Subject: Leaf penetrometer for the leaf-cutter ant exhibit

Hello,

We're building an exhibit on leaf-cutter ants and want to show how hard a leaf is to cut. For that we need a benchtop leaf penetrometer, an instrument that measures the force needed to punch a hole in a leaf. We need three a year.

Our field figures come from a flat-ended round punch of 2 mm, so please keep to that. The leaves are 0.1 to 0.5 mm thick and up to 80 mm wide. The instrument must reach 1 kgf at the punch, in half a minute to a minute and a half. It should stop by itself when the leaf breaks and keep the reading, in grams-force, good to 50 gf. Visitors should be able to see where the force comes from.

It stands indoors on a counter that may be a degree out of level. There is room for 650 mm in width, 500 mm in depth (the mains cord aside) and 320 mm in height. One keeper has to carry it when it's empty, so 15 kg at most.

The counter has a 120 V ground-fault outlet for a standard three-pin plug. Visitors will start the test themselves, with staff beside them, so there must be no mains voltage at the control or around the leaf. Our keepers do the routine upkeep, and they aren't electricians: they shouldn't meet live parts either.

A leaf must be changed without tools. Sap and leaf scraps will gather on the punch, so it has to come out for cleaning without the instrument being taken apart.

Kind regards,
Exhibits workshop

---

## What a leaf asks for

Full load is 1 kgf, or 9.81 N. Round the rim of a 2 mm punch that is 9.81 / (π × 2) = 1.56 N/mm. The leaf needs little travel, but the punch must start below it and end well inside a die, so I allow about 4 mm.

The hard target is 50 gf. Friction, tilt, reading and any load added after the break all come out of it.

## A force that visitors can see

| Choice | Taken | Weighed against it |
|---|---|---|
| Source of force | water pumped into a vessel | Weights added by hand: 50 gf steps to 1 kgf mean 20 weights. Motor, screw and load cell: accurate, but the force is hidden and needs a display. |
| Place of vessel | on a beam, 120 mm behind the punch | Straight over the punch: a one-litre vessel would cover the leaf. |
| Beam ratio | 1:1 | 2:1 halves the water, but the vessel must sink 8.4 mm for 4.2 at the punch, and millilitres are no longer grams. |
| Vessel shape | V, 25° slopes | A box 70 wide and 61 deep would be 234 long and show 25 mL as 1.5 mm everywhere. The V shows the first 25 mL as 3.2 mm, which suits tender leaves. |

One millilitre is then one gram at the punch. The scale runs from 25 to 1000 mL.

## Keeping the beam honest

The beam is a 10 mm square aluminium bar on two 6 × 13 × 5 ball bearings. Punch holder and vessel rod stand with flat feet on hardened 3 mm pins, 60 mm each side of the pivot and in line with it. Both arms therefore shorten alike as the beam tilts 4°. Pins 5 mm above that line would shift both contacts by 5 × sin 4° = 0.35 mm, an error of 1.2 per cent or 12 gf at full load.

The water's moment is 9.81 × 60 = 0.59 N m. The weakest section is under the front pin's hole, 3.5 mm high and 10 wide. About 6 N of counterweight hangs up to 27 mm beyond it: 162 N mm / 20 mm³ = 8 MPa, where 6061-T6 yields at about 240. The jolt on the stop screw after a break isn't in this sum, and must be worked out before release.

The vessel's rod runs in a ball bush 45 mm long. On a counter 1° out of level, 1.87 kg of vessel and water pushes sideways with 0.32 N, some 80 mm above the bush, and the water's centre shifts 5 mm to the low end. The two reactions add up to about 3.6 N. A plain bush with friction of 0.2 would take 0.7 N, or 70 gf; balls take almost nothing.

## Zero, and pulling the punch out

Without a counterweight, the vessel would load the leaf with about 0.86 kgf at the scale's zero, where a 120 mL well under its floor is full. Two brass weights of about 0.25 kg each balance it, together with their carrier and trim discs. When the well is drained too, the weights have 0.12 × 9.81 = 1.2 N to draw the punch back by a fork on the beam. No reading includes this force.

Extruded sheet varies by 5 per cent, about 23 g in this vessel. The weight carrier slides 4 mm each way at 10 g a millimetre, and steel discs give coarser steps. Slots under the leaf plate let a key reach the carrier's screws from above.

## Punch, die and leaf plate

The punch rests 1 mm below the leaf and rises 4.19 mm. An acetal guide holds it right up to the leaf. The die's bore is 2.19 mm, so the gap is 0.095 all round.

The leaf lies under a 120 × 74 plate that lifts 15 mm on two posts. They stand at opposite corners and leave 88 mm between them for the leaf. Two bought toggle clamps hold the plate. Each sees 4.9 N of punch force against a rating of 2.2 kN, so they are chosen for quick handling.

## Water in, water out

A bought submersible pump of 70 W stands in the tank. Its motor gives 0.016 N m at 3,000 rpm, or 5 W. Moving 25 mL/s against 0.2 bar and a lift of 0.2 m takes under 0.6 W, so a pump efficiency of one eighth is enough; whether it reaches 2.2 m of head has to be read from its curve. A 2.5 mm restrictor sets the flow to 20 to 25 mL/s.

When the leaf breaks, the vessel sinks. At 2.7 mm below its rest a proximity switch stops the pump and the level stays. If the leaf holds, water leaves over a sill at 1055 mL and runs down a chute to the tank. On a counter 1° out of level it stands 204 × tan 1° = 3.6 mm higher at the low end, with only 3.4 to spare: the sill must be wider or the ends higher. A quarter-turn valve drains vessel and well.

The tank is filled to a mark at 70 mm. The 26 mm above it hold (460 × 114 − π/4 × 88²) × 26 = 1.2 L, just enough for the 1.18 L in vessel and well. At 1° the low end loses 230 × tan 1° = 4 mm, which leaves 1.0 L, so topping up while the vessel is full would flood the case: the tank's walls must rise by 5 mm.

## Mains beside water

A potted relay pack switches the pump. Its isolated 24 V loop runs through the hold-to-run button and the proximity switch. Mains cord and pump cord are tied to a shelf on the valve's disc, beside a 2 A fuse. Button frame, valve and pump are earthed. The drain hose to the moving vessel is soft latex, and hangs slack.

## Making three a year

No tooling pays at this number, so everything is cut from stock.

| Pieces | Material | Process and what it asks |
|---|---|---|
| Base, case, tank, valve disc, cord shelf | acrylic | routed sheet, cemented or screwed: flat pieces, square edges |
| Vessel | acrylic, 3 mm | routed or sawn extruded sheet, cemented |
| Test block, leaf plate, pedestal | polycarbonate | milled; it takes tapped edges and pressed posts better than acrylic |
| Beam, pivot block, carrier | aluminium 6061-T6 | milled; the beam's three pin holes are reamed in one set-up |
| Punch, die, vessel rod | stainless 420 | hardened and ground; die bore cut by wire |
| Posts, pivot pin, spacers, punch holder, trim discs | stainless 303 | turned |
| Punch fork | stainless 304 | laser-cut |
| Weights, ball bush housing | brass C360 | turned |
| Punch guide, fill block, restrictor, switch mount | acetal | turned or milled |
| Scale | two-layer acrylic | engraved |

Bought: clamps, pump, valve, elbows, hoses, button, switch, relay pack, bearings and screws.

## Putting it together, and getting back in

The beam is built up with its weights, and the number of discs chosen from the weighed vessel. It goes onto the block's floor, where the stop screw is set and locked; then come walls and top. Punch, guide, leaf plate and die follow from above. The block is screwed to the base, the case cemented round it, and tank, pump, vessel and hoses go in from the top. The lid is last.

For cleaning, the leaf plate and guide come off; the punch holder tilts 8° out of its fork and lifts out.

## Check against the brief

| Target | Verdict |
|---|---|
| 1 kgf, 2 mm punch | met: 1000 mL on the scale |
| 30 to 90 s | to be tested: 45 to 56 s for 1.12 L, well included |
| Stops and keeps the reading | to be tested |
| Good to 50 gf | to be tested. At the top, 1 mm of level is 26 mL; 1° of tilt costs 16 gf and half a millimetre of reading 13, which leaves about 20 for friction and water that arrives after the break |
| Leaf 80 mm wide, 0.1 to 0.5 thick | met: 88 between the posts; the punch ends 4.19 − 1 − 0.5 = 2.7 mm inside the die |
| Visitors see where the force comes from | met: water, vessel and beam show through clear walls |
| 120 V outlet, three-pin plug | met: the pump takes 1.1 A, fused at 2 A |
| 650 × 500 × 320 | met: 576 over the drain lever, 450, 279 |
| Counter 1° out of level | missed: at the low end the vessel can spill while it overflows, and a tank topped up while the vessel is full can flood the case. Both need the changes named under "Water in, water out" |
| 15 kg | about 13 kg dry, estimated; to be weighed |
| No mains at control or leaf | met at the leaf, open at the control: button and switch carry 24 V, but mains leads do pass behind the button, inside the closed case, and must go into the box named below |
| Keepers meet no live parts | missed: the fuse and the capped mains joints have no box of their own, and only the screwed lid keeps hands off them. The plug must be pulled before it comes off, even for filling or emptying the tank. Fuse, joints and single mains leads must move into a closed, splash-proof box that opens only with a tool; room for it has to be found clear of the button. The model below is still drawn without this box, and no instrument may be released until it has one |
| Leaf change without tools | met: the clamps open by hand and the plate lifts 15 mm |
| Punch out for cleaning | met, with tools: two bolts and two screws come out, block and case stay closed |

Other trade-offs: a punch that sticks harder than 1.2 N needs a hand. Changing trim discs means opening the block. Leaf plate and posts are a matched set.

design.py (build123d, millimetres) builds the pieces and their assembly, and ends with product, the parts list, where each made piece names the folder of its shop programs. Part 1 of 3:

FILE: design.py
"""Leaf penetrometer: water pumped into a vessel loads a 1:1 beam, which pushes a punch up through a leaf."""

import math

from build123d import *


# Base and case. x = 0 is the centre line, y = 0 the front of the base.
BASE_W, BASE_D, BASE_T = 560, 450, 5
BENCH_HOLE_D, BENCH_HOLES = 5, [(x, y) for x in (-252, 252) for y in (30, 435)]
CASE_Y, CASE_D, CASE_H, WALL = 110, 310, 268, 6
CASE_MID, LID_Z, INNER_W = CASE_Y + CASE_D / 2, BASE_T + CASE_H, BASE_W - 2 * WALL
NOTCH_GAP, NOTCH_R = 1, 1.6  # round the test block
BOSS, BOSS_H, BOSS_R, BOSS_HOLE = 14, 12, 7, 5.5
LID_SCREWS = [(i * (INNER_W / 2 - BOSS_HOLE), j * (CASE_D / 2 - WALL - BOSS_HOLE)) for i in (-1, 1) for j in (-1, 1)]
LID_VENTS = [(x, 157 - CASE_MID) for x in (-118, 118)]
WEEP_Y, WEEP_Z, WEEP_D = 132, 8, 4  # spilt water runs out through the side walls
GLAND_X, GLAND_Z, GLAND_HOLE = 59, 21, 12.2
BUTTON_X, BUTTON_Z, BUTTON_HOLE, BUTTON_STROKE = 233, 152, 16.2, 3

# Tank. It is tight up to its rim, and the 1.2 L over its mark take all that the vessel and its well can hold.
TANK_X, TANK_Y, TANK_L, TANK_W, TANK_H = -36, 313, 472, 126, 102
TANK_WALL_H, TANK_FLOOR_Z = TANK_H - WALL, BASE_T + WALL
FILL_MARK, FILL_MARK_L = 70, 40  # 3.4 L; with 1000 mL on the scale the water is still 44 deep, over the impeller and round the motor
PEG_D, PEG_H, PEG_PITCH, PEG_GAP = 13, 9, 330, 0.5
PUMP_X = 149

# Test block, open at the back
BLOCK_W, BLOCK_D, BLOCK_H, PLATE = 235, 218, 84, 12
BLOCK_WALL_H, FLOOR_Z, TOP_Z = BLOCK_H - 2 * PLATE, BASE_T + PLATE, BASE_T + BLOCK_H
FRONT_SCREW_X, SIDE_SCREW_Y = 94, (25, 193)
WALL_SCREWS = [(i * FRONT_SCREW_X, PLATE / 2) for i in (-1, 1)] + [(i * (BLOCK_W - PLATE) / 2, y) for i in (-1, 1) for y in SIDE_SCREW_Y]
WALL_TAP, WALL_DRILL = 20, 23
BASE_SCREWS = [(x, y) for x in (-80, 80) for y in (22, 196)]

# Beam: its pivot and two load pins lie in one line, and the rods stand on the pins with flat feet.
# So the arms are equal at any tilt, wherever the rods stand, and a millilitre in the vessel is a gram at the punch.
PIVOT_Y, PIVOT_Z, ARM = 116, 32, 60
PUNCH_Y, VESSEL_Y = PIVOT_Y - ARM, PIVOT_Y + ARM
SWING = 4  # degrees
BAR, BEAM_FRONT, BEAM_REAR = 10, 102, 70
LOAD_PINS, LOAD_PIN_D, LOAD_PIN_HOLE = [(-ARM, 0), (ARM, 0)], 3, 3.03  # hardened dowels across the beam, greased on top
BED, BED_IN, BED_OUT = 0.7, 8, 12  # round each pin the beam is cut down to BED over that line, so far toward the pivot and away from it
FOOT_Z, STROKE = PIVOT_Z + LOAD_PIN_D / 2, round(ARM * math.sin(math.radians(SWING)), 2)
FORK_T, FORK_SLOT, FORK_TIP, FORK_L, FORK_PLAY = 1.5, 4.5, 2.5, 39, 0.4  # the fork that draws the punch back, 1 clear of its neck each side
FORK_SCREWS, FORK_HOLE = [(0, 12), (0, 32)], 3.2  # behind the punch, in close holes
HOOK_TILT = 8  # the punch leaves the fork at that angle
HUB_L, HUB_UP, BEAM_R = 20, 11, 2.8  # hub for the set screw
PIVOT_BLOCK, PIVOT_BLOCK_H, PIVOT_SLOT, PIVOT_FLOOR = 25, 25, 12, 6
PIVOT_SCREWS = [(x, y) for x in (-9.25, 9.25) for y in (-9.5, 9.5)]
PIVOT_TAP, PIVOT_DRILL = 9, 10.5
PIVOT_DOWELS, PIVOT_DOWEL_D, PIVOT_DOWEL_L = [(0, -8.5), (0, 8.5)], 3, 12  # they aim the beam at the punch
PIVOT_DOWEL_SEAT, PIVOT_DOWEL_HOLE = 2.98, 3.03  # pressed into the pivot block, a slip fit in the floor
PIN_D, PIN_HOLE, PIN_L, CLIP_GROOVE_D, CLIP_GROOVE_W = 5.98, 6, 32, 4, 0.8  # with grooves for DIN 6799 4
BEARING_BORE, BEARING_D, BEARING_SEAT, BEARING_W, BEARING_FLANGE_D, BEARING_FLANGE = 6, 13, 12.99, 5, 15, 1.1  # F686ZZ in an N7 seat
CLIP_X = PIVOT_BLOCK / 2 + BEARING_FLANGE
SPACER_D, SPACER_BORE, SPACER_PLAY = 8, 6.1, 0.1  # between the beam and each inner ring, clear of the shield
SPACER_L = CLIP_X - BEARING_W - BAR / 2 - SPACER_PLAY
BUMPER_Y, BUMPER_D = 20, 15
STOP_D, STOP_L, STOP_TIP = 5, 16, 3.8  # stop screw under the rear arm, set and locked once, on the open floor
STOP_Z = PIVOT_Z - BAR / 2 / math.cos(math.radians(SWING)) - (ARM + STOP_TIP / 2) * math.tan(math.radians(SWING))

# Counterweight: it balances the vessel with its well full, at the scale's zero. Its carrier slides 4 each way, at 10 g a millimetre.
# That covers the vessel's extruded sheet, 23 g each way. Each trim disc is 25 g more; their number is chosen before the block is closed.
CARRIER_Y, CARRIER_W, CARRIER_D, CARRIER_H = 33, 32, 18, 19
CARRIER_SLOT, CLAMP_GAP, STRAP_W, STRAP_T, STRAP_Y = 10.4, 0.5, 8, 5, 5
STRAP_SCREWS = [(x, STRAP_Y) for x in (-10.5, 10.5)]
ACCESS_W, ACCESS_L, ACCESS_SLOTS = 6, 12, [(x, CARRIER_Y + y) for x, y in STRAP_SCREWS]  # under the leaf plate, for the key that frees and slides the carrier
WEIGHT_Z, WEIGHT_D, WEIGHT_L, DISC_T = 36, 32, 37, 3
STUD_L, STUD_TAP = 16, 10  # each weight is screwed onto a stud, half of which is in the carrier
TRIM_SCREW_L, TRIM_TAP = 20, 22  # the screw in a weight's end holds from none to four discs, on 8 of thread or more
CARRIER_Z = PIVOT_Z - BAR / 2 + CLAMP_GAP

# Punch, die and leaf plate
PUNCH_D, PUNCH_L, PUNCH_SEAT, PUNCH_SUNK = 2, 14, 7, 1
HOLDER_D, HOLDER_L = 5.9, TOP_Z - PUNCH_SUNK - PUNCH_L + PUNCH_SEAT - FOOT_Z
NECK_D, NECK_L, NECK_Z = 2.5, 3, PIVOT_Z + BAR / 2 - FORK_PLAY - FOOT_Z  # for the fork
SOCKET_D, SOCKET_DRILL, SOCKET_DEPTH = 2.03, 1.8, 8  # the punch stands on its step, in retaining compound
GUIDE_SEAT, GUIDE_D, GUIDE_L = 12, 11.98, 22  # punch guide
GUIDE_SCREWS = [(-12, 0), (12, 0)]
GUIDE_HEAD_L, GUIDE_HEAD_W, GUIDE_HEAD, GUIDE_HEAD_GAP = 34, 14, 3, 0.2
GUIDE_BORE, GUIDE_ROOF, GUIDE_HOLE = 6, 2.5, 2.03
DIE_SEAT, DIE_D, DIE_RELIEF = 12, 11.9, 4  # bonded in place, centred on the punch's guide by a stepped pin with the plate amid its play
DIE_BORE, DIE_RELIEF_DEPTH = 2.19, 9.5  # cut by wire within 0.005 after hardening: at most 0.1 round the punch, over a land of 2
LEAF_W, LEAF_D, LEAF_R, LEAF_LIFT = 120, 74, 3, 15
POSTS = [(-50, -25), (50, 25)]
POST_D, POST_L, POST_WASHER_D, POST_WASHER_T = 11.4, PLATE + LEAF_LIFT, 16, 1.2
# Polycarbonate hardly closes a wrapped bush, whose bore stays 12.02 to 12.1. Each is gauged once it is pressed in, and its post's ball is turned 0.03 to 0.05 under that.
POST_HOLE, PLATE_BUSH_D, POST_PLAY, POST_BALL_Z = 12.02, 14, 0.03, 2.5  # PTFE-lined bushes, ISO 3547, on a ball-shaped land at each post's foot
POST_BALL_D = POST_HOLE - POST_PLAY
POST_BALL_HALF = math.sqrt(POST_BALL_D**2 - POST_D**2) / 2
SPIGOT_SEAT, SPIGOT_D, SPIGOT_L, POST_TAP = 9, 9.04, 11, 14
SPIGOT_WASHER_D, SPIGOT_WASHER_T = 17, 3  # DIN 7349, thick enough to bridge the seat

# Vessel, on its rod
ROD_D, ROD_HOLE, ROD_SEAT = 7.99, 8.03, 20  # bonded into a bored seat in the pedestal
BALL_BUSH_BORE, BALL_BUSH_D, BALL_BUSH_L = 8, 15, 45  # long linear ball bush LM8L
BUSH_SEAT, BUSH_PRESS, BUSH_BORE, BUSH_LIP_D, BUSH_L, BUSH_FLANGE_D, BUSH_FLANGE = 20, 0.06, 15.03, 11, 47, 25, 3
PEDESTAL, PEDESTAL_Z, PEDESTAL_H = 104, 110, 32
ROD_L = PEDESTAL_Z + ROD_SEAT - FOOT_Z
# The well holds 120 mL below the scale's zero. Drained, it leaves the counterweight 1.2 N to strip the punch with, which no reading includes.
WELL_L, WELL_W, WELL_R, WELL_FLOOR, WELL_BOSS = 76, 68, 7, 10, 18
POCKET_L, POCKET_W, POCKET_DEPTH, POCKET_R, POCKETS = 96, 11, 28, 4.5, [(0, -43), (0, 43)]  # for lightness
DOWEL_AT, DOWEL_D, DOWEL_L = (-45, 17), 5, 40  # keeps the vessel from turning
WAY_L, WAY_W, WAY_ANGLE = 9, 5.6, math.degrees(math.atan2(DOWEL_AT[1], DOWEL_AT[0]))  # its slot points at the rod, so only the ball bush guides the vessel
DOWEL_HOLE, DOWEL_DRILL, DOWEL_SEAT = 5.03, 4.8, 10
PORT_D, PORT_PITCH, PORT_DRILL, PORT_TAP = 13.16, 1.337, 11.8, 12  # G1/4 pipe thread, sealed with PTFE tape
DRAIN_Z, DRAIN_DEPTH = 14, 16
SHEET, SLOPE, SLOPE_RUN, VESSEL_H, VESSEL_GAP = 3, 25, 152, 72, 70
SLOPE_TAN = math.tan(math.radians(SLOPE))
SLOPE_L = SLOPE_RUN / math.cos(math.radians(SLOPE))
WATER_Z = PEDESTAL_Z + PEDESTAL_H + SHEET
RIM_X, RIM_Z = PEDESTAL / 2 + SLOPE_RUN, WATER_Z + VESSEL_H
FACE_OUTLINE = [(-PEDESTAL / 2, 0), (PEDESTAL / 2, 0), (RIM_X, SLOPE_RUN * SLOPE_TAN), (RIM_X, VESSEL_H), (-RIM_X, VESSEL_H), (-RIM_X, SLOPE_RUN * SLOPE_TAN)]
# Overflow to the tank. Its sill is at 1055 mL; the pump's whole flow stands 4.5 over it, 3.4 under the vessel's ends.
SILL, CHUTE_W, CHUTE_L, CHUTE_FALL, CHUTE_GAP = 63, 40, 56, 10, 0.3
CHUTE_H = VESSEL_H - SILL + SHEET
CHUTE_DROP = CHUTE_H / math.cos(math.radians(CHUTE_FALL)) + CHUTE_GAP
COVER_L, COVER_W, COVER_HOLE = 424, 110, 22
CLEAT, CLEAT_GAP, LONG_CLEAT, SHORT_CLEAT, SHORT_CLEAT_X = 6, 0.5, 52, 28, 50
SCALE_W, SCALE_H, TICK_TOOL, TICK_DEPTH = 38, 65, 1, 0.2
TICKS = [(ml, 14) for ml in (25, 50, 75, *range(100, 500, 50), *range(500, 1001, 100))] + [(ml, 10) for ml in range(225, 500, 50)]

# Fill block under the lid, hoses and drain valve
FILL_Y, FILL_L, FILL_W, FILL_H, FILL_BORE, FILL_DRILL, FILL_TAP = 230, 50, 25, 19, 7, 15, 12
FILL_Z, FILL_SCREWS, FILL_SCREW_TAP, FILL_SCREW_DRILL = LID_Z - FILL_H / 2, [(-8.5, 0), (8.5, 0)], 11.5, 13
ELBOW_REACH, BARB_FROM, BARB_L, BARB_D, BARB_RIDGE, BARB_BORE = 20, 9, 22, 10, 10.6, 7
HOSE_D, LATEX_D, CLIP_W, CLIP_WALL, CLIP_AT, CLIP_SQUEEZE = 15, 16, 6, 1.8, 9, 0.4
SPOUT_Y, SPOUT_Z = FILL_Y - FILL_L / 2 - ELBOW_REACH, 210
RESTRICTOR_AT, RESTRICTOR_TILT, COLLAR_D, COLLAR_L = (-66, 272, 58), 22, 16, 20
ORIFICE_D, ORIFICE_L = 2.5, 4  # about 20 mL/s
VALVE_X, VALVE_Y, VALVE_Z, VALVE_TILT, VALVE_L = 254, 222, 97, 6.5, 68
VALVE_NECK, VALVE_NECK_HOLE, VALVE_WINDOW = 18, 18.5, 36
VALVE_DISC_D, VALVE_PAD, VALVE_POCKET, VALVE_POCKET_R, VALVE_SUNK = 84, 24, 24.2, 3.5, 3  # its square pad keeps the valve from turning
EARTH_BOSS, TAG_T = 19, 0.8  # tapped boss under the valve, for its earth lead
DISC_SCREWS = [(x, y) for x in (-23, 23) for y in (-23, 23)]
RETURN_Y = VALVE_Y + (VALVE_L / 2 + ELBOW_REACH) * math.cos(math.radians(VALVE_TILT))
RETURN_Z = VALVE_Z - (VALVE_L / 2 + ELBOW_REACH) * math.sin(math.radians(VALVE_TILT))
RETURN_HOLE, RETURN_L = 20, 58
GROMMET_BORE, GROMMET_D = 14.5, 21  # as sold; between the return hose and the tank its wall is squeezed by nearly a quarter
GROMMET_FLANGE_D, GROMMET_FLANGE, GROMMET_LIP_D, GROMMET_LIP = 26, 2.5, 22, 3  # the flange lies inside the tank, the lip snaps out behind its wall

# Limit switch: a sealed 24 V proximity switch, which sees a screw head under the pedestal and stops the pump when the leaf breaks
TARGET_AT, TARGET_TAP, TARGET_DRILL = (44, -28), 12, 14
SWITCH, SWITCH_L, SWITCH_EYE, SWITCH_HOLES = 8, 40, -15, (-7, 13)  # 8 x 8 x 40 body, its M3 holes 20 apart
SWITCH_RANGE, TRIP, SWITCH_SET = 3, 2.7, 1.5  # it opens when the vessel has sunk by TRIP, and slides SWITCH_SET each way in its slots
SWITCH_X, SWITCH_Y = TARGET_AT[0], VESSEL_Y + TARGET_AT[1] - SWITCH_EYE
SWITCH_Z = PEDESTAL_Z - TRIP - SWITCH_RANGE - SWITCH / 2
MOUNT_L, MOUNT_W, MOUNT_H, MOUNT_SLOT, MOUNT_SCREWS = 46, 10, 16, 3.6, [(0, -17), (0, 17)]
MOUNT_X, MOUNT_Y = SWITCH_X + (SWITCH + MOUNT_W) / 2, SWITCH_Y + sum(SWITCH_HOLES) / 2
MOUNT_SLOTS = [(SWITCH_Y + y - MOUNT_Y, SWITCH_Z - TOP_Z) for y in SWITCH_HOLES]

# Relay pack on the right wall, and the shelf that anchors both cords and the fuse
PACK_Y, PACK_Z, PACK_L, PACK_H, PACK_T, PACK_SCREWS = 330, 70, 56, 34, 26, [(-20, 0), (20, 0)]
PACK_LEADS, PACK_TERMINALS = [(x, PACK_H / 2, -PACK_T / 2) for x in (-20, -12, -4)], [(-PACK_L / 2 - 8, y, -PACK_T + 6) for y in (-8, -3)]
SHELF_L, SHELF_W, SHELF_Z, TIE_HOLE, TIE_W, TIE_T = 49, 40, 126, 4.5, 4, 1.1
CORD_X, CORD_D, CORD_PITCH, FUSE_X, FUSE_D, FUSE_L = 234, 6.5, 7, 254, 11, 40
SHELF_X = INNER_W / 2 - WALL - SHELF_L / 2
TIE_HOLES = [(x - SHELF_X + i * (span + TIE_T) / 2, 0) for x, span in ((CORD_X, CORD_PITCH + CORD_D), (FUSE_X, FUSE_D)) for i in (-1, 1)]
TAB_W, TAB_T, TAB_L, TERMINAL_L = 6.3, 0.8, 8, 15  # 6.3 quick-connect tabs
BUTTON_TABS, EARTH_TAB = [(-7, 4, -23), (-7, -8, -23)], (15, -12, -5)

# Toggle clamps, in their own frame: x outward from the handle's pivot, z up from the block
CLAMP_X, CLAMP_T, FLANGE_FROM, FLANGE_L, FLANGE_W = 86.5, 2.5, -8, 34.9, 46
CLAMP_SCREWS = [(x, y) for x in (0, 19) for y in (-15.9, 15.9)]  # flanged base, 19 x 31.8
HANDLE_PIVOT, ARM_PIVOT, LINK_TOP, LINK_FOOT = (0, 15), (23.5, 41), (0, 65), (0.8, 39)  # shut 2 degrees past centre
HANDLE_SWING, LEFT_AJAR, HANDLE_W, CLAMP_H = 60, 9, 12.5, 139.7
RIVET_D, CHEEK_IN, STRAP_IN, BULGE_IN = 5, 3.1, 5.8, 8.2
ARM_LOW, ARM_HIGH, ARM_TIP, ARM_HALF, ARM_SLOT = 35, 49, -78.5, 6.3, 3.3
SPINDLE_X, SPINDLE_TOP, TIP_H, TIP_SQUEEZE, SADDLE_T = -46.5, 71, 12, 0.5, 1.5

# Bought pump, from the middle of its foot
PUMP_R, SCREEN_R, PUMP_FOOT, PUMP_SEAM, PUMP_H = 44, 41, 31, 66, 103
OUTLET_AT, CORD_NUT_AT = (-52, -18, 22), (-44, -8, 92)
RATING_PLATE_W, RATING_PLATE_L, RATING_PLATE_R = 26, 46, 4
PUMP_SCREWS = [(36 * math.cos(math.radians(a)), 36 * math.sin(math.radians(a))) for a in (40, 160, 280)]

# Screws: pitch, tap drill, clearance hole, ISO 10642 countersink and counterbore for each size.
# Those in the beam and its weights are thread-locked; those in plastics are only snugged.
PITCH = {3: 0.5, 4: 0.7, 5: 0.8, 6: 1}
TAP_DRILL = {3: 2.5, 4: 3.3, 5: 4.2, 6: 5}
CLEAR = {3: 3.4, 4: 4.5, 5: 5.5, 6: 6.6}
SINK = {3: 6.72, 4: 8.96, 5: 11.2}
COUNTERBORE = {3: (6, 3.5), 5: (10, 2.9)}  # M5 for a button head
KEY, SMALL_KEY = {3: 2.5, 4: 3, 5: 4, 6: 5}, {3: 2, 4: 2.5, 5: 3}  # cap heads; button and countersunk heads
FLATS = {4: 7, 5: 8, 6: 10}
POINT = 0.5 / math.tan(math.radians(59))  # length of a drill's point, in diameters
EDGE = 0.3  # broken edges and lead-ins

STAND = (Align.CENTER, Align.CENTER, Align.MIN)
HANG = (Align.CENTER, Align.CENTER, Align.MAX)
FROM_FRONT = (Align.CENTER, Align.MIN, Align.MIN)


def level(millilitres):
    """Height of that much water over the vessel's floor."""
    area = 1000 * millilitres / VESSEL_GAP
    return (math.sqrt(PEDESTAL**2 + 4 * area / SLOPE_TAN) - PEDESTAL) * SLOPE_TAN / 2


def at_height(points, z):
    return [(x, y, z) for x, y in points]


def underside(points, z=0):
    return [Location((x, y, z), (180, 0, 0)) for x, y in points]


def facing(origin, normal):
    return Plane(origin, z_dir=normal).location


def drilled(d, depth):
    """A blind hole down from each current place, ending in the drill's point."""
    recess(d, depth)
    with Locations((0, 0, -depth)):
        Cone(0, d / 2, POINT * d, align=HANG, mode=Mode.SUBTRACT)


def recess(d, depth):
    Cylinder(d / 2, depth, align=HANG, mode=Mode.SUBTRACT)


def tapped(size, depth, drill_depth):
    drilled(TAP_DRILL[size], drill_depth)
    recess(size, depth)


def countersunk(size):
    CounterSinkHole(CLEAR[size] / 2, SINK[size] / 2, counter_sink_angle=90)


def counterbored(size):
    d, depth = COUNTERBORE[size]
    CounterBoreHole(CLEAR[size] / 2, d / 2, depth)


def groove(shaft_d, d, width, z):
    with Locations((0, 0, z)):
        Cylinder(shaft_d / 2, width, align=STAND, mode=Mode.SUBTRACT)
        Cylinder(d / 2, width, align=STAND)


def lead_in(d):
    Cone(d / 2 - EDGE, d / 2 + EDGE, 2 * EDGE, align=HANG, mode=Mode.SUBTRACT)


def hexagon(flats, z, height, mode=Mode.ADD):
    with BuildSketch(Plane.XY.offset(z)) as outline:
        RegularPolygon(flats / 2, 6, major_radius=False)
    extrude(outline.sketch, amount=height, mode=mode)


def section(points, plane=Plane.XZ):
    with BuildSketch(plane) as outline:
        Polygon(*points, align=None)
    return outline.sketch


def ring(bore, outside, length):
    with BuildPart() as sleeve:
        Cylinder(outside / 2, length, align=STAND)
        Hole(bore / 2)
    return sleeve.part


def tick(length, y, top):
    """A line along x, engraved with a ball cutter into the face at z = top."""
    z = top + TICK_TOOL / 2 - TICK_DEPTH
    with BuildSketch(Plane.XY.offset(z)) as outline:
        with Locations((0, y)):
            SlotCenterToCenter(length, TICK_TOOL)
            Rectangle(2 * length, TICK_TOOL, align=(Align.CENTER, Align.MAX), mode=Mode.SUBTRACT)
    revolve(outline.sketch, Axis((0, y, z), (1, 0, 0)), mode=Mode.SUBTRACT)


def barb_outline(z):
    """Radius and height along a hose barb for a 10 mm bore, from its root at z to its tip."""
    r, ridge = BARB_D / 2, BARB_RIDGE / 2
    return [(r, z), (r, z + 11), (ridge, z + 11.6), (r, z + 16.4), (ridge, z + 17), (r - 0.5, z + BARB_L)]


# ---------------------------------------------------------------- base, case and tank


def make_base():
    with BuildPart() as base:
        Box(BASE_W, BASE_D, BASE_T, align=FROM_FRONT)
        with Locations(*underside(BASE_SCREWS)):
            counterbored(5)
        with Locations(*BENCH_HOLES):
            Hole(BENCH_HOLE_D / 2)
    return base.part


def make_case_front():
    """With the vessel and the switch mount off, the test block slides out through the notch, its rod bush through the step in the middle."""
    with BuildPart() as wall:
        with BuildSketch() as outline:
            Rectangle(INNER_W, CASE_H, align=(Align.CENTER, Align.MIN))
            Rectangle(BLOCK_W + 2 * NOTCH_GAP, BLOCK_H + NOTCH_GAP, align=(Align.CENTER, Align.MIN), mode=Mode.SUBTRACT)
            Rectangle(BUSH_FLANGE_D + 2 * NOTCH_GAP, BLOCK_H + BUSH_FLANGE + NOTCH_GAP, align=(Align.CENTER, Align.MIN), mode=Mode.SUBTRACT)
            levels = outline.vertices().group_by(Axis.Y)
            fillet([*levels[1].sort_by(Axis.X)[::3], *levels[2]], NOTCH_R)
        extrude(amount=WALL)
        with Locations((BUTTON_X, BUTTON_Z - BASE_T)):
            Hole(BUTTON_HOLE / 2)
    return wall.part


def make_case_back():
    with BuildPart() as wall:
        Box(INNER_W, CASE_H, WALL, align=FROM_FRONT)
        with Locations((GLAND_X, GLAND_Z - BASE_T)):
            Hole(GLAND_HOLE / 2)
    return wall.part


def make_case_left():
    with BuildPart() as wall:
        Box(CASE_D, CASE_H, WALL, align=FROM_FRONT)
        with Locations((WEEP_Y - CASE_MID, WEEP_Z - BASE_T)):
            Hole(WEEP_D / 2)
    return wall.part


def make_case_right():
    with BuildPart() as wall:
        add(make_case_left())
        with Locations((VALVE_Y - CASE_MID, VALVE_Z - BASE_T)):
            Hole(VALVE_WINDOW / 2)
            with Locations(*DISC_SCREWS):
                Hole(CLEAR[4] / 2)
        with Locations((PACK_Y - CASE_MID, PACK_Z - BASE_T)), Locations(*PACK_SCREWS):
            Hole(CLEAR[3] / 2)
    return wall.part


def make_lid():
    with BuildPart() as lid:
        Box(BASE_W, CASE_D, WALL, align=STAND)
        chamfer(lid.edges().group_by(Axis.Z)[-1], EDGE)
        with Locations(*at_height(LID_SCREWS + LID_VENTS, WALL)):
            countersunk(4)
        with Locations((0, FILL_Y - CASE_MID, WALL)), Locations(*FILL_SCREWS):
            countersunk(3)
    return lid.part


def make_corner_boss():
    with BuildPart() as boss:
        with BuildSketch() as outline:
            Rectangle(BOSS, BOSS, align=(Align.MIN, Align.MIN))
            fillet(outline.vertices().sort_by_distance((BOSS, BOSS, 0))[0], BOSS_R)
        extrude(amount=BOSS_H)
        with Locations((BOSS_HOLE, BOSS_HOLE)):
            Hole(4 / 2)
    return boss.part


def make_tank_floor():
    with BuildPart() as floor:
        Box(TANK_L, TANK_W, WALL, align=STAND)
    return floor.part


def make_tank_side():
    with BuildPart() as side:
        Box(TANK_L, TANK_WALL_H, WALL, align=FROM_FRONT)
        tick(FILL_MARK_L, FILL_MARK, WALL)
    return side.part


def make_tank_end():
    with BuildPart() as end:
        Box(TANK_W - 2 * WALL, TANK_WALL_H, WALL, align=FROM_FRONT)
    return end.part


def make_tank_return_end():
    with BuildPart() as end:
        add(make_tank_end())
        with Locations((RETURN_Y - TANK_Y, RETURN_Z - TANK_FLOOR_Z)):
            Hole(RETURN_HOLE / 2)
    return end.part


def make_tank_peg():
    with BuildPart() as peg:
        Cylinder(PEG_D / 2, PEG_H, align=STAND)
        chamfer(peg.edges().sort_by(Axis.Z)[-1], 2 * EDGE)
    return peg.part


# ---------------------------------------------------------------- test block


def make_block_floor():
    """Countersunk screws centre the walls on it, and the top on the walls."""
    with BuildPart() as floor:
        Box(BLOCK_W, BLOCK_D, PLATE, align=FROM_FRONT)
        with Locations(*underside(WALL_SCREWS)):
            countersunk(4)
        with Locations((0, PIVOT_Y)), Locations(*underside(PIVOT_SCREWS)):
            counterbored(3)
        with Locations((0, PIVOT_Y, PLATE)), Locations(*PIVOT_DOWELS):
            Hole(PIVOT_DOWEL_HOLE / 2)
            lead_in(PIVOT_DOWEL_HOLE)
        with Locations(*BASE_SCREWS, (0, VESSEL_Y)):
            Hole(5 / 2)
    return floor.part


def make_block_top():
    with BuildPart() as top:
        Box(BLOCK_W, BLOCK_D, PLATE, align=FROM_FRONT)
        chamfer(top.edges().group_by(Axis.Z)[-1], EDGE)
        with Locations(*at_height(WALL_SCREWS, PLATE)):
            countersunk(4)
        with BuildSketch(Plane.XY.offset(PLATE)):
            with Locations((0, PUNCH_Y)):
                SlotOverall(GUIDE_HEAD_L + 2 * GUIDE_HEAD_GAP, GUIDE_HEAD_W + 2 * GUIDE_HEAD_GAP)
        extrude(amount=-GUIDE_HEAD, mode=Mode.SUBTRACT)
        with BuildSketch():
            with Locations(*ACCESS_SLOTS):
                SlotOverall(ACCESS_L, ACCESS_W, rotation=90)
        extrude(amount=PLATE, mode=Mode.SUBTRACT)
        with Locations((0, PUNCH_Y, PLATE)):
            Hole(GUIDE_SEAT / 2)
            with Locations(*GUIDE_SCREWS):
                Hole(3 / 2)
            with Locations(*[(i * (CLAMP_X + x), y) for i in (-1, 1) for x, y in CLAMP_SCREWS]):
                Hole(5 / 2)
            with Locations(*POSTS):
                Hole(SPIGOT_SEAT / 2)
                lead_in(SPIGOT_SEAT)
        with Locations((0, VESSEL_Y, PLATE)):
            Hole(BUSH_SEAT / 2)
            lead_in(BUSH_SEAT)
        with BuildSketch():
            with Locations((0, VESSEL_Y)), Locations(DOWEL_AT):
                SlotOverall(WAY_L, WAY_W, rotation=WAY_ANGLE)
        extrude(amount=PLATE, mode=Mode.SUBTRACT)
        chamfer(top.edges(Select.LAST).group_by(Axis.Z)[-1], EDGE)
        with Locations((MOUNT_X, MOUNT_Y)), Locations(*MOUNT_SCREWS):
            Hole(3 / 2)
    return top.part


def block_wall(length, screws):
    with BuildPart() as wall:
        Box(length, BLOCK_WALL_H, PLATE, align=STAND)
        with Locations(*[facing((x, j * BLOCK_WALL_H / 2, PLATE / 2), (0, j, 0)) for x in screws for j in (-1, 1)]):
            tapped(4, WALL_TAP, WALL_DRILL)
    return wall.part


SIDE_L, SIDE_MID = BLOCK_D - PLATE, (BLOCK_D + PLATE) / 2
FRONT_HOLES, SIDE_HOLES = (-FRONT_SCREW_X, FRONT_SCREW_X), [y - SIDE_MID for y in SIDE_SCREW_Y]


def make_block_front():
    return block_wall(BLOCK_W, FRONT_HOLES)


def make_block_side():
    return block_wall(SIDE_L, SIDE_HOLES)


def make_leaf_plate():
    with BuildPart() as plate:
        with BuildSketch():
            RectangleRounded(LEAF_W, LEAF_D, LEAF_R)
        extrude(amount=PLATE)
        chamfer(plate.edges().group_by(Axis.Z)[-1], EDGE)
        with Locations((0, 0, PLATE)):
            Hole(DIE_SEAT / 2)
            lead_in(DIE_SEAT)
            with Locations(*POSTS):
                Hole(PLATE_BUSH_D / 2)
                lead_in(PLATE_BUSH_D)
    return plate.part


def make_guide_post():
    """Its spigot stands in a reamed seat. The ball centres the plate that is down, and lets it tilt on a leaf; the shank leaves it free to rise."""
    r, low, high = POST_D / 2, POST_BALL_Z - POST_BALL_HALF, POST_BALL_Z + POST_BALL_HALF
    with BuildPart() as post:
        with BuildSketch(Plane.XZ):
            with BuildLine():
                Polyline((r, high), (r, POST_L), (0, POST_L), (0, -SPIGOT_L), (SPIGOT_D / 2, -SPIGOT_L), (SPIGOT_D / 2, 0), (r, 0), (r, low))
                ThreePointArc((r, low), (POST_BALL_D / 2, POST_BALL_Z), (r, high))
            make_face()
        revolve(axis=Axis.Z)
        chamfer(post.edges().filter_by(GeomType.CIRCLE).sort_by(Axis.Z)[0], EDGE)
        chamfer(post.edges().filter_by(GeomType.CIRCLE).sort_by(Axis.Z)[-1], EDGE)
        Hole(TAP_DRILL[6] / 2)
        with Locations((0, 0, POST_L), *underside([(0, 0)], -SPIGOT_L)):
            recess(6, POST_TAP)
    return post.part


def make_die():
    """Its sharp bore looks down on the leaf; the slugs rise into the relief."""
    with BuildPart() as die:
        Cylinder(DIE_D / 2, PLATE, align=STAND)
        chamfer(die.edges().filter_by(GeomType.CIRCLE), EDGE)
        Hole(DIE_BORE / 2)
        with Locations((0, 0, PLATE)):
            drilled(DIE_RELIEF, DIE_RELIEF_DEPTH)
    return die.part


def make_punch():
    """A flat face with a sharp rim."""
    with BuildPart() as punch:
        Cylinder(PUNCH_D / 2, PUNCH_L, align=STAND)
    return punch.part


def make_punch_holder():
    """With the guide off, its foot swings forward out of the fork and it lifts out with the punch."""
    with BuildPart() as holder:
        Cylinder(HOLDER_D / 2, HOLDER_L, align=STAND)
        chamfer(holder.edges().filter_by(GeomType.CIRCLE), EDGE)
        groove(HOLDER_D, NECK_D, NECK_L, NECK_Z)
        with Locations((0, 0, HOLDER_L)):
            Hole(SOCKET_D / 2, PUNCH_SEAT)
            drilled(SOCKET_DRILL, SOCKET_DEPTH)
    return holder.part


def make_punch_guide():
    """Its head is flush with the block, guides the punch right up to the leaf, and strips the leaf off it. It lifts out for cleaning."""
    with BuildPart() as guide:
        Cylinder(GUIDE_D / 2, GUIDE_L, align=STAND)
        chamfer(guide.edges().sort_by(Axis.Z)[0], 2 * EDGE)
        with BuildSketch(Plane.XY.offset(GUIDE_L)):
            SlotOverall(GUIDE_HEAD_L, GUIDE_HEAD_W)
        extrude(amount=-GUIDE_HEAD)
        with Locations(*at_height(GUIDE_SCREWS, GUIDE_L)):
            countersunk(3)
        Hole(GUIDE_HOLE / 2)
        with Locations(*underside([(0, 0)])):
            Hole(GUIDE_BORE / 2, GUIDE_L - GUIDE_ROOF)
            lead_in(GUIDE_BORE)
    return guide.part


# ---------------------------------------------------------------- beam and counterweight


def make_beam():
    """x runs from the pivot to the rear, y is up. The load pins' holes break through their beds, and still close round more than half of each pin."""
    with BuildPart() as beam:
        with BuildSketch() as outline:
            with Locations((-BEAM_FRONT, 0)):
                Rectangle(BEAM_FRONT + BEAM_REAR, BAR, align=(Align.MIN, Align.CENTER))
            Rectangle(HUB_L, HUB_UP, align=(Align.CENTER, Align.MIN))
            with Locations((-ARM - BED_OUT, BED), (ARM - BED_IN, BED)):
                Rectangle(BED_IN + BED_OUT, BAR, align=(Align.MIN, Align.MIN), mode=Mode.SUBTRACT)
            _, beds, top, _ = outline.vertices().group_by(Axis.Y)
            fillet([*beds.sort_by(Axis.X)[:-1], *[v for v in top if abs(v.X) < HUB_L]], BEAM_R)
        extrude(amount=BAR)
        with Locations((0, 0, BAR)):
            Hole(PIN_HOLE / 2)
            lead_in(PIN_HOLE)
        with Locations(*LOAD_PINS):
            Hole(LOAD_PIN_HOLE / 2)
        with Locations(facing((0, HUB_UP, BAR / 2), (0, 1, 0))):
            Hole(4 / 2, HUB_UP)
        with Locations(*[facing((y - ARM, BAR / 2, BAR / 2), (0, 1, 0)) for _, y in FORK_SCREWS]):
            Hole(3 / 2)
    return beam.part


def make_punch_fork():
    """It lies on the beam, round the holder's neck, and touches the foot only when the punch sticks. The origin is on the punch's axis."""
    with BuildPart() as fork:
        with BuildSketch():
            with Locations((0, -FORK_TIP)):
                Rectangle(BAR, FORK_L, align=(Align.CENTER, Align.MIN))
            SlotOverall(2 * FORK_TIP + FORK_SLOT, FORK_SLOT, rotation=90, mode=Mode.SUBTRACT)
        extrude(amount=FORK_T)
        with Locations(*FORK_SCREWS):
            Hole(FORK_HOLE / 2)
    return fork.part


def make_pivot_block():
    with BuildPart() as block:
        Box(PIVOT_BLOCK, PIVOT_BLOCK, PIVOT_BLOCK_H, align=STAND)
        with Locations((0, 0, PIVOT_FLOOR)):
            Box(PIVOT_SLOT, PIVOT_BLOCK, PIVOT_BLOCK_H, align=STAND, mode=Mode.SUBTRACT)
        with Locations(*[facing((i * PIVOT_BLOCK / 2, 0, PIVOT_Z - FLOOR_Z), (i, 0, 0)) for i in (-1, 1)]):
            Hole(BEARING_SEAT / 2)
            lead_in(BEARING_SEAT)
        with Locations(*underside(PIVOT_SCREWS)):
            tapped(3, PIVOT_TAP, PIVOT_DRILL)
        with Locations(*underside(PIVOT_DOWELS)):
            Hole(PIVOT_DOWEL_SEAT / 2)
            lead_in(PIVOT_DOWEL_SEAT)
    return block.part


def make_pivot_pin():
    with BuildPart() as pin:
        Cylinder(PIN_D / 2, PIN_L)
        chamfer(pin.edges().filter_by(GeomType.CIRCLE), EDGE)
        for z in (-CLIP_X - CLIP_GROOVE_W, CLIP_X):
            groove(PIN_D, CLIP_GROOVE_D, CLIP_GROOVE_W, z)
    return pin.part


def make_pivot_spacer():
    return ring(SPACER_BORE, SPACER_D, SPACER_L)


def make_weight_carrier():
    with BuildPart() as carrier:
        Box(CARRIER_W, CARRIER_D, CARRIER_H, align=STAND)
        Box(CARRIER_SLOT, CARRIER_D, BAR - CLAMP_GAP, align=STAND, mode=Mode.SUBTRACT)
        with Locations(*[facing((i * CARRIER_W / 2, 0, WEIGHT_Z - CARRIER_Z), (i, 0, 0)) for i in (-1, 1)]):
            tapped(5, STUD_TAP, CARRIER_W / 2)
        with Locations(*at_height(STRAP_SCREWS, CARRIER_H)):
            countersunk(3)
    return carrier.part


def make_carrier_strap():
    with BuildPart() as strap:
        with Locations((0, STRAP_Y)):
            Box(CARRIER_W, STRAP_W, STRAP_T, align=STAND)
        with Locations(*STRAP_SCREWS):
            Hole(3 / 2)
    return strap.part


def weight_slice(length, bore):
    with BuildPart() as weight:
        Cylinder(WEIGHT_D / 2, length, align=STAND)
        chamfer(weight.edges().filter_by(GeomType.CIRCLE), 2 * EDGE)
        Hole(bore / 2)
    return weight.part


def make_weight():
    """Tapped for its stud at z = 0, and deeper for the trim discs' screw at the other end."""
    with BuildPart() as weight:
        add(weight_slice(WEIGHT_L, TAP_DRILL[5]))
        with Locations(*underside([(0, 0)])):
            recess(5, STUD_TAP)
        with Locations((0, 0, WEIGHT_L)):
            recess(5, TRIM_TAP)
    return weight.part


def make_trim_disc():
    return weight_slice(DISC_T, CLEAR[5])


# ---------------------------------------------------------------- vessel


def make_rod_bush():
    """The housing of the ball bush, which stands on its lip."""
    with BuildPart() as bush:
        Cylinder((BUSH_SEAT + BUSH_PRESS) / 2, BUSH_L, align=STAND)
        chamfer(bush.edges().sort_by(Axis.Z)[0], 2 * EDGE)
        with Locations((0, 0, BUSH_L)):
            Cylinder(BUSH_FLANGE_D / 2, BUSH_FLANGE, align=HANG)
            CounterBoreHole(BUSH_LIP_D / 2, BUSH_BORE / 2, BALL_BUSH_L)
            lead_in(BUSH_BORE)
    return bush.part


def make_vessel_rod():
    with BuildPart() as rod:
        Cylinder(ROD_D / 2, ROD_L, align=STAND)
        chamfer(rod.edges().filter_by(GeomType.CIRCLE), EDGE)
    return rod.part


def make_pedestal():
    with BuildPart() as pedestal:
        Box(PEDESTAL, PEDESTAL, PEDESTAL_H, align=STAND)
        with BuildSketch():
            with Locations(*POCKETS):
                RectangleRounded(POCKET_L, POCKET_W, POCKET_R)
        extrude(amount=POCKET_DEPTH, mode=Mode.SUBTRACT)
        with BuildSketch(Plane.XY.offset(WELL_FLOOR)):
            RectangleRounded(WELL_L, WELL_W, WELL_R)
            Circle(WELL_BOSS / 2, mode=Mode.SUBTRACT)
        extrude(amount=PEDESTAL_H, mode=Mode.SUBTRACT)
        with Locations(*underside([(0, 0)])):
            Hole(ROD_HOLE / 2, ROD_SEAT)
            lead_in(ROD_HOLE)
        with Locations(*underside([DOWEL_AT])):
            Hole(DOWEL_HOLE / 2, DOWEL_SEAT)
            drilled(DOWEL_DRILL, DOWEL_SEAT + 1)
        with Locations(facing((PEDESTAL / 2, 0, DRAIN_Z), (1, 0, 0))):
            drilled(PORT_DRILL, DRAIN_DEPTH)
            Hole(PORT_D / 2, PORT_TAP)
        with Locations(*underside([TARGET_AT])):
            tapped(5, TARGET_TAP, TARGET_DRILL)
            Cone(0, SINK[5] / 2, SINK[5] / 2, align=HANG, mode=Mode.SUBTRACT)
    return pedestal.part


def make_vessel_floor():
    with BuildPart() as floor:
        with BuildSketch():
            Rectangle(PEDESTAL, PEDESTAL)
            RectangleRounded(WELL_L, WELL_W, WELL_R, mode=Mode.SUBTRACT)
        extrude(amount=SHEET)
    return floor.part


def make_vessel_slope():
    """Both ends are bevelled, so that they stand upright when it is in place."""
    lean = SHEET * SLOPE_TAN
    with BuildPart() as slope:
        extrude(section([(0, 0), (-lean, -SHEET), (SLOPE_L - lean, -SHEET), (SLOPE_L, 0)]), amount=PEDESTAL / 2, both=True)
    return slope.part


def make_vessel_face():
    with BuildPart() as face:
        extrude(section(FACE_OUTLINE, Plane.XY), amount=SHEET)
    return face.part


def make_vessel_back():
    with BuildPart() as back:
        add(make_vessel_face())
        with BuildSketch():
            with Locations((0, SILL)):
                RectangleRounded(CHUTE_W, VESSEL_H, NOTCH_R, align=(Align.CENTER, Align.MIN))
        extrude(amount=SHEET, mode=Mode.SUBTRACT)
    return back.part


def make_overflow_chute():
    """A channel along x, cut at its slope where it meets the vessel. The cover's long cleat lands on it, so the cover seats one way round only."""
    with BuildPart() as chute:
        extrude(section([(0, 0), (CHUTE_L, 0), (CHUTE_L, CHUTE_H), (-CHUTE_H * math.tan(math.radians(CHUTE_FALL)), CHUTE_H)]), amount=CHUTE_W / 2 + SHEET, both=True)
        with Locations((0, 0, SHEET)):
            Box(2 * CHUTE_L, CHUTE_W, CHUTE_H, align=STAND, mode=Mode.SUBTRACT)
    return chute.part


def make_vessel_cover():
    with BuildPart() as cover:
        Box(COVER_L, COVER_W, SHEET, align=STAND)
        with Locations((0, SPOUT_Y - VESSEL_Y)):
            Hole(COVER_HOLE / 2)
    return cover.part


def cleat(length):
    with BuildPart() as bar:
        Box(length, CLEAT, CLEAT)
    return bar.part


def make_long_cleat():
    return cleat(LONG_CLEAT)


def make_short_cleat():
    return cleat(SHORT_CLEAT)


def make_scale():
    """Ticks from 25 to 1000 mL; its lower edge stands on the vessel's floor."""
    with BuildPart() as strip:
        Box(SCALE_W, SCALE_H, SHEET, align=FROM_FRONT)
        for millilitres, length in TICKS:
            tick(length, level(millilitres), SHEET)
    return strip.part


# ---------------------------------------------------------------- water circuit, switch mount and cord shelf


def make_fill_block():
    with BuildPart() as block:
        Box(FILL_W, FILL_L, FILL_H)
        with Locations(*[facing((0, j * FILL_L / 2, 0), (0, j, 0)) for j in (-1, 1)]):
            Hole(FILL_BORE / 2)
            drilled(PORT_DRILL, FILL_DRILL)
            Hole(PORT_D / 2, FILL_TAP)
        with Locations(*at_height(FILL_SCREWS, FILL_H / 2)):
            tapped(3, FILL_SCREW_TAP, FILL_SCREW_DRILL)
    return block.part


def make_restrictor():
    half = [(COLLAR_D / 2, COLLAR_L / 2), *barb_outline(COLLAR_L / 2)]
    end = COLLAR_L / 2 + BARB_L
    with BuildPart() as restrictor:
        revolve(section([(0, -end), *[(r, -z) for r, z in reversed(half)], *half, (0, end)]), Axis.Z)
        Hole(ORIFICE_D / 2)
        with Locations((0, 0, end), *underside([(0, 0)], -end)):
            drilled(BARB_BORE, end - ORIFICE_L)
    return restrictor.part


def make_valve_disc():
    with BuildPart() as disc:
        Cylinder(VALVE_DISC_D / 2, WALL, align=STAND)
        with BuildSketch():
            RectangleRounded(VALVE_POCKET, VALVE_POCKET, VALVE_POCKET_R, rotation=-VALVE_TILT)
        extrude(amount=VALVE_SUNK, mode=Mode.SUBTRACT)
        Hole(VALVE_NECK_HOLE / 2)
        with Locations(*DISC_SCREWS):
            Hole(CLEAR[4] / 2)
    return disc.part


def make_switch_mount():
    with BuildPart() as mount:
        Box(MOUNT_W, MOUNT_L, MOUNT_H, align=STAND)
        with Locations(*at_height(MOUNT_SCREWS, MOUNT_H)):
            counterbored(3)
        with BuildSketch(Plane.YZ):
            with Locations(*MOUNT_SLOTS):
                SlotCenterToCenter(2 * SWITCH_SET, MOUNT_SLOT, rotation=90)
        extrude(amount=MOUNT_W, both=True, mode=Mode.SUBTRACT)
    return mount.part


def make_cord_shelf():
    with BuildPart() as shelf:
        Box(SHELF_L, SHELF_W, WALL, align=STAND)
        with Locations(*TIE_HOLES):
            Hole(TIE_HOLE / 2)
    return shelf.part


# ---------------------------------------------------------------- bought: toggle clamps


def toggle(opened):
    """Places of handle, link and arm in the clamp's frame, with the handle opened by so many degrees."""

    def turned(about, degrees):
        return Pos(about[0], 0, about[1]) * Rot(0, degrees, 0) * Pos(-about[0], 0, -about[1])

    def bearing(a, b):
        return math.degrees(math.atan2(b[0] - a[0], b[1] - a[1]))

    handle = turned(HANDLE_PIVOT, opened)
    top = (handle * Pos(LINK_TOP[0], 0, LINK_TOP[1])).position
    top = (top.X, top.Z)
    crank, coupler, span = math.dist(ARM_PIVOT, LINK_FOOT), math.dist(LINK_TOP, LINK_FOOT), math.dist(ARM_PIVOT, top)
    lift = bearing(ARM_PIVOT, top) - math.degrees(math.acos((crank**2 + span**2 - coupler**2) / (2 * crank * span))) - bearing(ARM_PIVOT, LINK_FOOT)
    arm = turned(ARM_PIVOT, lift)
    foot = (arm * Pos(LINK_FOOT[0], 0, LINK_FOOT[1])).position
    return handle, handle * turned(LINK_TOP, bearing((foot.X, foot.Z), top) - bearing(LINK_FOOT, LINK_TOP) - opened), arm


def across(point):
    return facing((point[0], 0, point[1]), (0, -1, 0))

def make_clamp_base():
    out, back, boss_r = CHEEK_IN + CLAMP_T, 33.5, 2
    stop = Pos(HANDLE_PIVOT) * Rot(0, 0, -HANDLE_SWING) * Pos(HANDLE_W / 2 + boss_r, 8.5)
    with BuildPart() as base:
        with BuildSketch(Plane.YZ.offset(FLANGE_FROM)) as foot:
            Polygon((CHEEK_IN, 0), (FLANGE_W / 2, 0), (FLANGE_W / 2, CLAMP_T), (out, CLAMP_T), (out, 6), (CHEEK_IN, 6), align=None)
            fillet(foot.vertices().sort_by_distance((0, 0, 0))[0], 4)
            fillet(foot.vertices().sort_by_distance((out, CLAMP_T, 0))[0], 1.5)
        extrude(amount=FLANGE_L)
        fillet(base.edges().filter_by(Axis.Z).group_by(Axis.Y)[-1], 4)
        with BuildSketch(Plane.XZ.offset(-out)):
            Polygon((FLANGE_FROM, 6), (FLANGE_FROM + FLANGE_L, 6), (back, 11), (back, 33), (30.5, 36), (30.5, 41), (18.4, 45.8), (-5.9, 20.4), (FLANGE_FROM, 15), align=None)
            with Locations(ARM_PIVOT):
                Circle(7)
            with Locations(HANDLE_PIVOT):
                Circle(-FLANGE_FROM - 0.05)
        extrude(amount=CLAMP_T)
        with Locations(across(tuple(stop.position))), Locations((0, 0, -out)):
            Cylinder(boss_r, 2.2, align=HANG)
        with Locations(across((20, 26))), Locations((0, 0, -out)):
            Cylinder(1.5, 0.8, align=STAND, mode=Mode.SUBTRACT)
        with BuildSketch(Plane.XZ.offset(-out)):
            with Locations((20.5, 13)):
                SlotOverall(11, 7, rotation=90)
        extrude(amount=-1.2, taper=45)
        mirror(about=Plane.XZ)
        with Locations((back - CLAMP_T / 2, 0, 11)):
            Box(CLAMP_T, 2 * CHEEK_IN, 21, align=STAND)
        with Locations(across(HANDLE_PIVOT), across(ARM_PIVOT)):
            Hole(RIVET_D / 2)
        with Locations(*at_height(CLAMP_SCREWS, CLAMP_T)):
            recess(7.2, CLAMP_T)
    return base.part


def make_clamp_handle():
    low, z = HANDLE_PIVOT[1] - HANDLE_W / 2, HANDLE_PIVOT[1]
    inner = [(STRAP_IN, low), (STRAP_IN, z + 7), (BULGE_IN, z + 11), (BULGE_IN, z + 40.5), (STRAP_IN, z + 44), (STRAP_IN, z + 60.5), (0, z + 63.5), (0, z + 110)]
    outer = [(y + CLAMP_T, h + rise) for (y, h), rise in zip(inner, (0, -0.7, -0.7, 0.7, 0.7, 1.5, 1.5, 0))]
    with BuildPart() as handle:
        extrude(section(inner + outer[::-1], Plane.YZ), amount=HANDLE_W / 2, both=True)
        mirror(about=Plane.XZ)
        with BuildSketch(Plane.XZ):
            with Locations((0, z + 60)):
                SlotCenterToCenter(120, HANDLE_W, rotation=90)
        extrude(amount=15, both=True, mode=Mode.INTERSECT)
        with Locations(across(HANDLE_PIVOT), across(LINK_TOP)):
            Hole(RIVET_D / 2)
    return handle.part


def make_clamp_grip():
    low, r = HANDLE_PIVOT[1] + 66, 10.4
    with BuildPart() as grip:
        with BuildSketch(Plane.XZ):
            with BuildLine():
                Polyline((0, CLAMP_H), (0, low), (7, low), (8, low + 1), (r, CLAMP_H - r))
                RadiusArc((r, CLAMP_H - r), (0, CLAMP_H), -r)
            make_face()
        revolve(axis=Axis.Z)
        with Locations((0, 0, low)):
            Box(HANDLE_W, 2 * CLAMP_T, 44, align=STAND, mode=Mode.SUBTRACT)
    return grip.part


def make_clamp_link():
    """A channel whose web lands on the arm when the clamp is shut."""
    front, r, top = -10, 6, LINK_TOP[1]
    with BuildPart() as link:
        with BuildSketch(Plane.XZ):
            with BuildLine():
                Polyline((LINK_FOOT[0] - r, LINK_FOOT[1]), (front, ARM_HIGH), (front, top))
                ThreePointArc((front, top), (-7, top + 6.6), (0, top + 8.5))
                ThreePointArc((0, top + 8.5), (4.4, top + 5.5), (r, top))
                Line((r, top), (LINK_FOOT[0] + r, LINK_FOOT[1]))
                RadiusArc((LINK_FOOT[0] + r, LINK_FOOT[1]), (LINK_FOOT[0] - r, LINK_FOOT[1]), r)
            make_face()
        extrude(amount=CHEEK_IN + CLAMP_T, both=True)
        with Locations((front + CLAMP_T, 0, top)):
            Box(30, 2 * CHEEK_IN, 80, align=(Align.MIN, Align.CENTER, Align.CENTER), mode=Mode.SUBTRACT)
        with Locations((0, 0, ARM_HIGH)):
            Box(40, 2 * CHEEK_IN, 30, align=HANG, mode=Mode.SUBTRACT)
        with Locations(across(LINK_TOP), across(LINK_FOOT)):
            Hole(RIVET_D / 2 + 0.04)
    return link.part


def make_clamp_arm():
    t, neck, nose = ARM_HALF - ARM_SLOT, (-15.5, -21), ARM_TIP + ARM_HALF
    with BuildPart() as arm:
        with BuildSketch():
            Polygon((35, -t), (35, t), (neck[0], t), (neck[1], ARM_HALF), (nose, ARM_HALF), (nose, -ARM_HALF), (neck[1], -ARM_HALF), (neck[0], -t), align=None)
            with Locations((nose, 0)):
                Circle(ARM_HALF)
                Circle(ARM_SLOT, mode=Mode.SUBTRACT)
            Polygon((neck[0] - 1, 0), (neck[1] - 1, ARM_SLOT), (nose, ARM_SLOT), (nose, -ARM_SLOT), (neck[1] - 1, -ARM_SLOT), align=None, mode=Mode.SUBTRACT)
        extrude(amount=ARM_HIGH + 1)
        with BuildSketch(Plane.XZ):
            Polygon((ARM_TIP - 1, ARM_LOW), (ARM_PIVOT[0], ARM_LOW), (ARM_PIVOT[0], ARM_PIVOT[1] + 6.8), (10, ARM_HIGH), (ARM_TIP - 1, ARM_HIGH), align=None)
            with Locations(ARM_PIVOT):
                Circle(6.8)
            with Locations(LINK_FOOT):
                Circle(6)
        extrude(amount=10, both=True, mode=Mode.INTERSECT)
        with Locations(across(ARM_PIVOT)):
            Hole(RIVET_D / 2 + 0.04)
        with Locations(across(LINK_FOOT)):
            Hole(RIVET_D / 2)
    return arm.part


def make_clamp_rivet(half):
    """Domed at one end, hollow and rolled over at the other."""
    r = RIVET_D / 2
    with BuildPart() as rivet:
        with BuildSketch(Plane.XZ):
            with BuildLine():
                Polyline((0, half + 2.3), (0, 2 - half), (1.5, 1 - half), (1.5, -half - 0.6))
                ThreePointArc((1.5, -half - 0.6), (2.8, -half - 1.6), (4.2, -half))
                Polyline((4.2, -half), (r, -half), (r, half), (4.9, half))
                RadiusArc((4.9, half), (0, half + 2.3), -6.4)
            make_face()
        revolve(axis=Axis.Z)
    return rivet.part


def make_clamp_pin():
    with BuildPart() as pin:
        Cylinder(RIVET_D / 2, 2 * (CHEEK_IN + CLAMP_T))
    return pin.part


def make_spindle():
    with BuildPart() as spindle:
        with Locations((0, 0, TIP_H / 2)):
            Cylinder(3, SPINDLE_TOP - PLATE - TIP_H / 2, align=STAND)
        chamfer(spindle.edges().sort_by(Axis.Z)[-1], 0.6)
        hexagon(FLATS[6], TIP_H / 2, 4)
    return spindle.part


def make_spindle_tip():
    with BuildPart() as tip:
        revolve(section([(0, 0), (6.5, 0), (7.3, 0.8), (9, TIP_H - 3), (6, TIP_H), (0, TIP_H)]), Axis.Z)
        add(make_spindle(), mode=Mode.SUBTRACT)
    return tip.part


def make_saddle_washer():
    with BuildPart() as washer:
        with Locations((0, 0, SADDLE_T)):
            Box(14, 2 * (ARM_HALF + 0.1 + SADDLE_T), SADDLE_T + 2.5, align=HANG)
        fillet(washer.edges().filter_by(Axis.X).group_by(Axis.Z)[-1], SADDLE_T)
        Box(14, 2 * (ARM_HALF + 0.1), 3, align=HANG, mode=Mode.SUBTRACT)
        Hole(6.4 / 2)
    return washer.part


# ---------------------------------------------------------------- bought: pump


def outlet_place():
    return facing(OUTLET_AT, (-1, 0, 0))


def make_pump_screen():
    with BuildPart() as screen:
        with BuildSketch():
            Circle(SCREEN_R)
            with PolarLocations(SCREEN_R, 48):
                Rectangle(2, 2.4, mode=Mode.SUBTRACT)
        extrude(amount=PUMP_FOOT)
        with Locations((0, 0, 2)):
            Cylinder(SCREEN_R - 3, PUMP_FOOT, align=STAND, mode=Mode.SUBTRACT)
            with PolarLocations(SCREEN_R - 2, 48):
                Box(4, 2, 9, align=STAND, mode=Mode.SUBTRACT)
        with Locations((-SCREEN_R, OUTLET_AT[1], OUTLET_AT[2] - 7.5)):
            Box(30, 15, PUMP_FOOT, align=STAND, mode=Mode.SUBTRACT)
    return screen.part


def make_pump_volute():
    with BuildPart() as volute:
        with Locations((0, 0, PUMP_FOOT)):
            Cylinder(SCREEN_R - 3, 19, align=HANG)
        with Locations(outlet_place()):
            Cylinder(7, 30, align=HANG)
            add(Solid.revolve(section([(0, 0), *barb_outline(0), (0, BARB_L)]).face(), 360, Axis.Z))
            with Locations((0, 0, BARB_L)):
                recess(BARB_BORE, BARB_L - OUTLET_AT[0])
        with Locations((0, 0, PUMP_FOOT)):
            CounterBoreHole(7, 25, 16)
    return volute.part


def make_pump_case():
    with BuildPart() as case:
        revolve(section([(2.6, PUMP_FOOT), (PUMP_R - 2, PUMP_FOOT), (PUMP_R, PUMP_FOOT + 2), (PUMP_R, PUMP_SEAM - 0.6), (PUMP_R - 0.6, PUMP_SEAM), (32, PUMP_SEAM), (32, 56),
                         (28, 56), (28, PUMP_FOOT + 4), (9, PUMP_FOOT + 4), (9, 48), (5, 48), (5, 38), (6, 38), (6, 33), (2.6, 33)]), Axis.Z)
        with Locations(*at_height(PUMP_SCREWS, PUMP_SEAM)):
            Hole(2, 10)
    return case.part


def make_pump_cap():
    with BuildPart() as cap:
        with Locations((0, 0, PUMP_SEAM)):
            Cylinder(PUMP_R, PUMP_H - PUMP_SEAM, align=STAND)
        fillet(cap.edges().sort_by(Axis.Z)[-1], 18)
        chamfer(cap.edges().filter_by(GeomType.CIRCLE).sort_by(Axis.Z)[0], 0.6)
        with Locations(facing(CORD_NUT_AT, (-1, 0, 0))):
            Cylinder(9.5, 20, align=HANG)
            recess(7, 24)
        revolve(section([(0, PUMP_SEAM), (32, PUMP_SEAM), (32, 76), (28, 76), (28, 90), (21, 98), (9, 98), (9, 84), (5, 84), (5, 94), (0, 94)]), Axis.Z, mode=Mode.SUBTRACT)
        with Locations(*at_height(PUMP_SCREWS, PUMP_H)):
            CounterBoreHole(2.2, 5.5, 21)
        with BuildSketch(Plane.XY.offset(PUMP_H)):
            RectangleRounded(RATING_PLATE_W, RATING_PLATE_L, RATING_PLATE_R)
        extrude(amount=0.6)
    return cap.part


def make_pump_stator():
    with BuildPart() as stator:
        with Locations((0, 0, 56)):
            Cylinder(32, 20, align=STAND)
        with Locations((0, 0, 66)):
            Cylinder(25, 34)
        Hole(12.5)
    return stator.part


def make_pump_rotor():
    with BuildPart() as rotor:
        revolve(section([(0, 17), (2.47, 17), (2.47, 48.1), (4, 48.1), (4, 56), (12.2, 56), (12.2, 76), (4, 76), (4, 83.9), (2.47, 83.9), (2.47, 93), (0, 93)]), Axis.Z)
    return rotor.part


def make_pump_impeller():
    with BuildPart() as impeller:
        with Locations((0, 0, 29)):
            Cylinder(20, 2, align=HANG)
            Cylinder(4.5, 12, align=HANG)
            with PolarLocations(11, 5):
                Box(17, 2, 12, align=HANG)
        Hole(2.47)
    return impeller.part


def make_pump_cord_nut():
    with BuildPart() as nut:
        hexagon(15, 0, 7)
        Cylinder(5, 25, align=STAND)
        Hole(3.5)
    return nut.part


# ---------------------------------------------------------------- bought: valve, fittings and hoses


def make_valve_body():
    """The flow runs along x and the stem along z. A quarter pocket in the neck stops the stem."""
    with BuildPart() as body:
        Cylinder(13, 32, rotation=(0, 90, 0))
        with BuildSketch(Plane.YZ):
            RegularPolygon(10.5, 6, major_radius=False)
        extrude(amount=VALVE_L / 2, both=True)
        with BuildSketch():
            RectangleRounded(VALVE_PAD, VALVE_PAD, 4)
        extrude(amount=INNER_W / 2 - WALL + VALVE_SUNK - VALVE_X)
        Cylinder(4.5, EARTH_BOSS, align=HANG)
        with Locations(*underside([(0, 0)], -EARTH_BOSS)):
            recess(4, 7)
        Cylinder(VALVE_NECK / 2, 26, align=STAND)
        Sphere(9.05, mode=Mode.SUBTRACT)
        Cylinder(4.04, 26, align=STAND, mode=Mode.SUBTRACT)
        with Locations(*[facing((i * VALVE_L / 2, 0, 0), (i, 0, 0)) for i in (-1, 1)]):
            CounterBoreHole(4, PORT_D / 2, PORT_TAP, VALVE_L / 2)
        with BuildSketch(Plane.XY.offset(20.9)):
            Circle(7.2)
            with Locations((1.5, -1.5)):
                Rectangle(12, 12, align=(Align.MAX, Align.MIN), mode=Mode.INTERSECT)
        extrude(amount=3.2, mode=Mode.SUBTRACT)
    return body.part


def make_valve_ball():
    with BuildPart() as ball:
        Sphere(9)
        Cylinder(4, 29, align=STAND)
        Cylinder(3, 38, align=STAND)
        with Locations((0, 0, 29)):
            Cylinder(4, 1.9, align=STAND)
            with Locations((-5, 0), (5, 0)):
                Box(4, 8, 1.9, align=STAND, mode=Mode.SUBTRACT)
        with Locations((0, 3.4, 21)):
            Box(3, 6.8, 3, align=STAND)
        Cylinder(4, 20, rotation=(90, 0, 0), mode=Mode.SUBTRACT)
    return ball.part
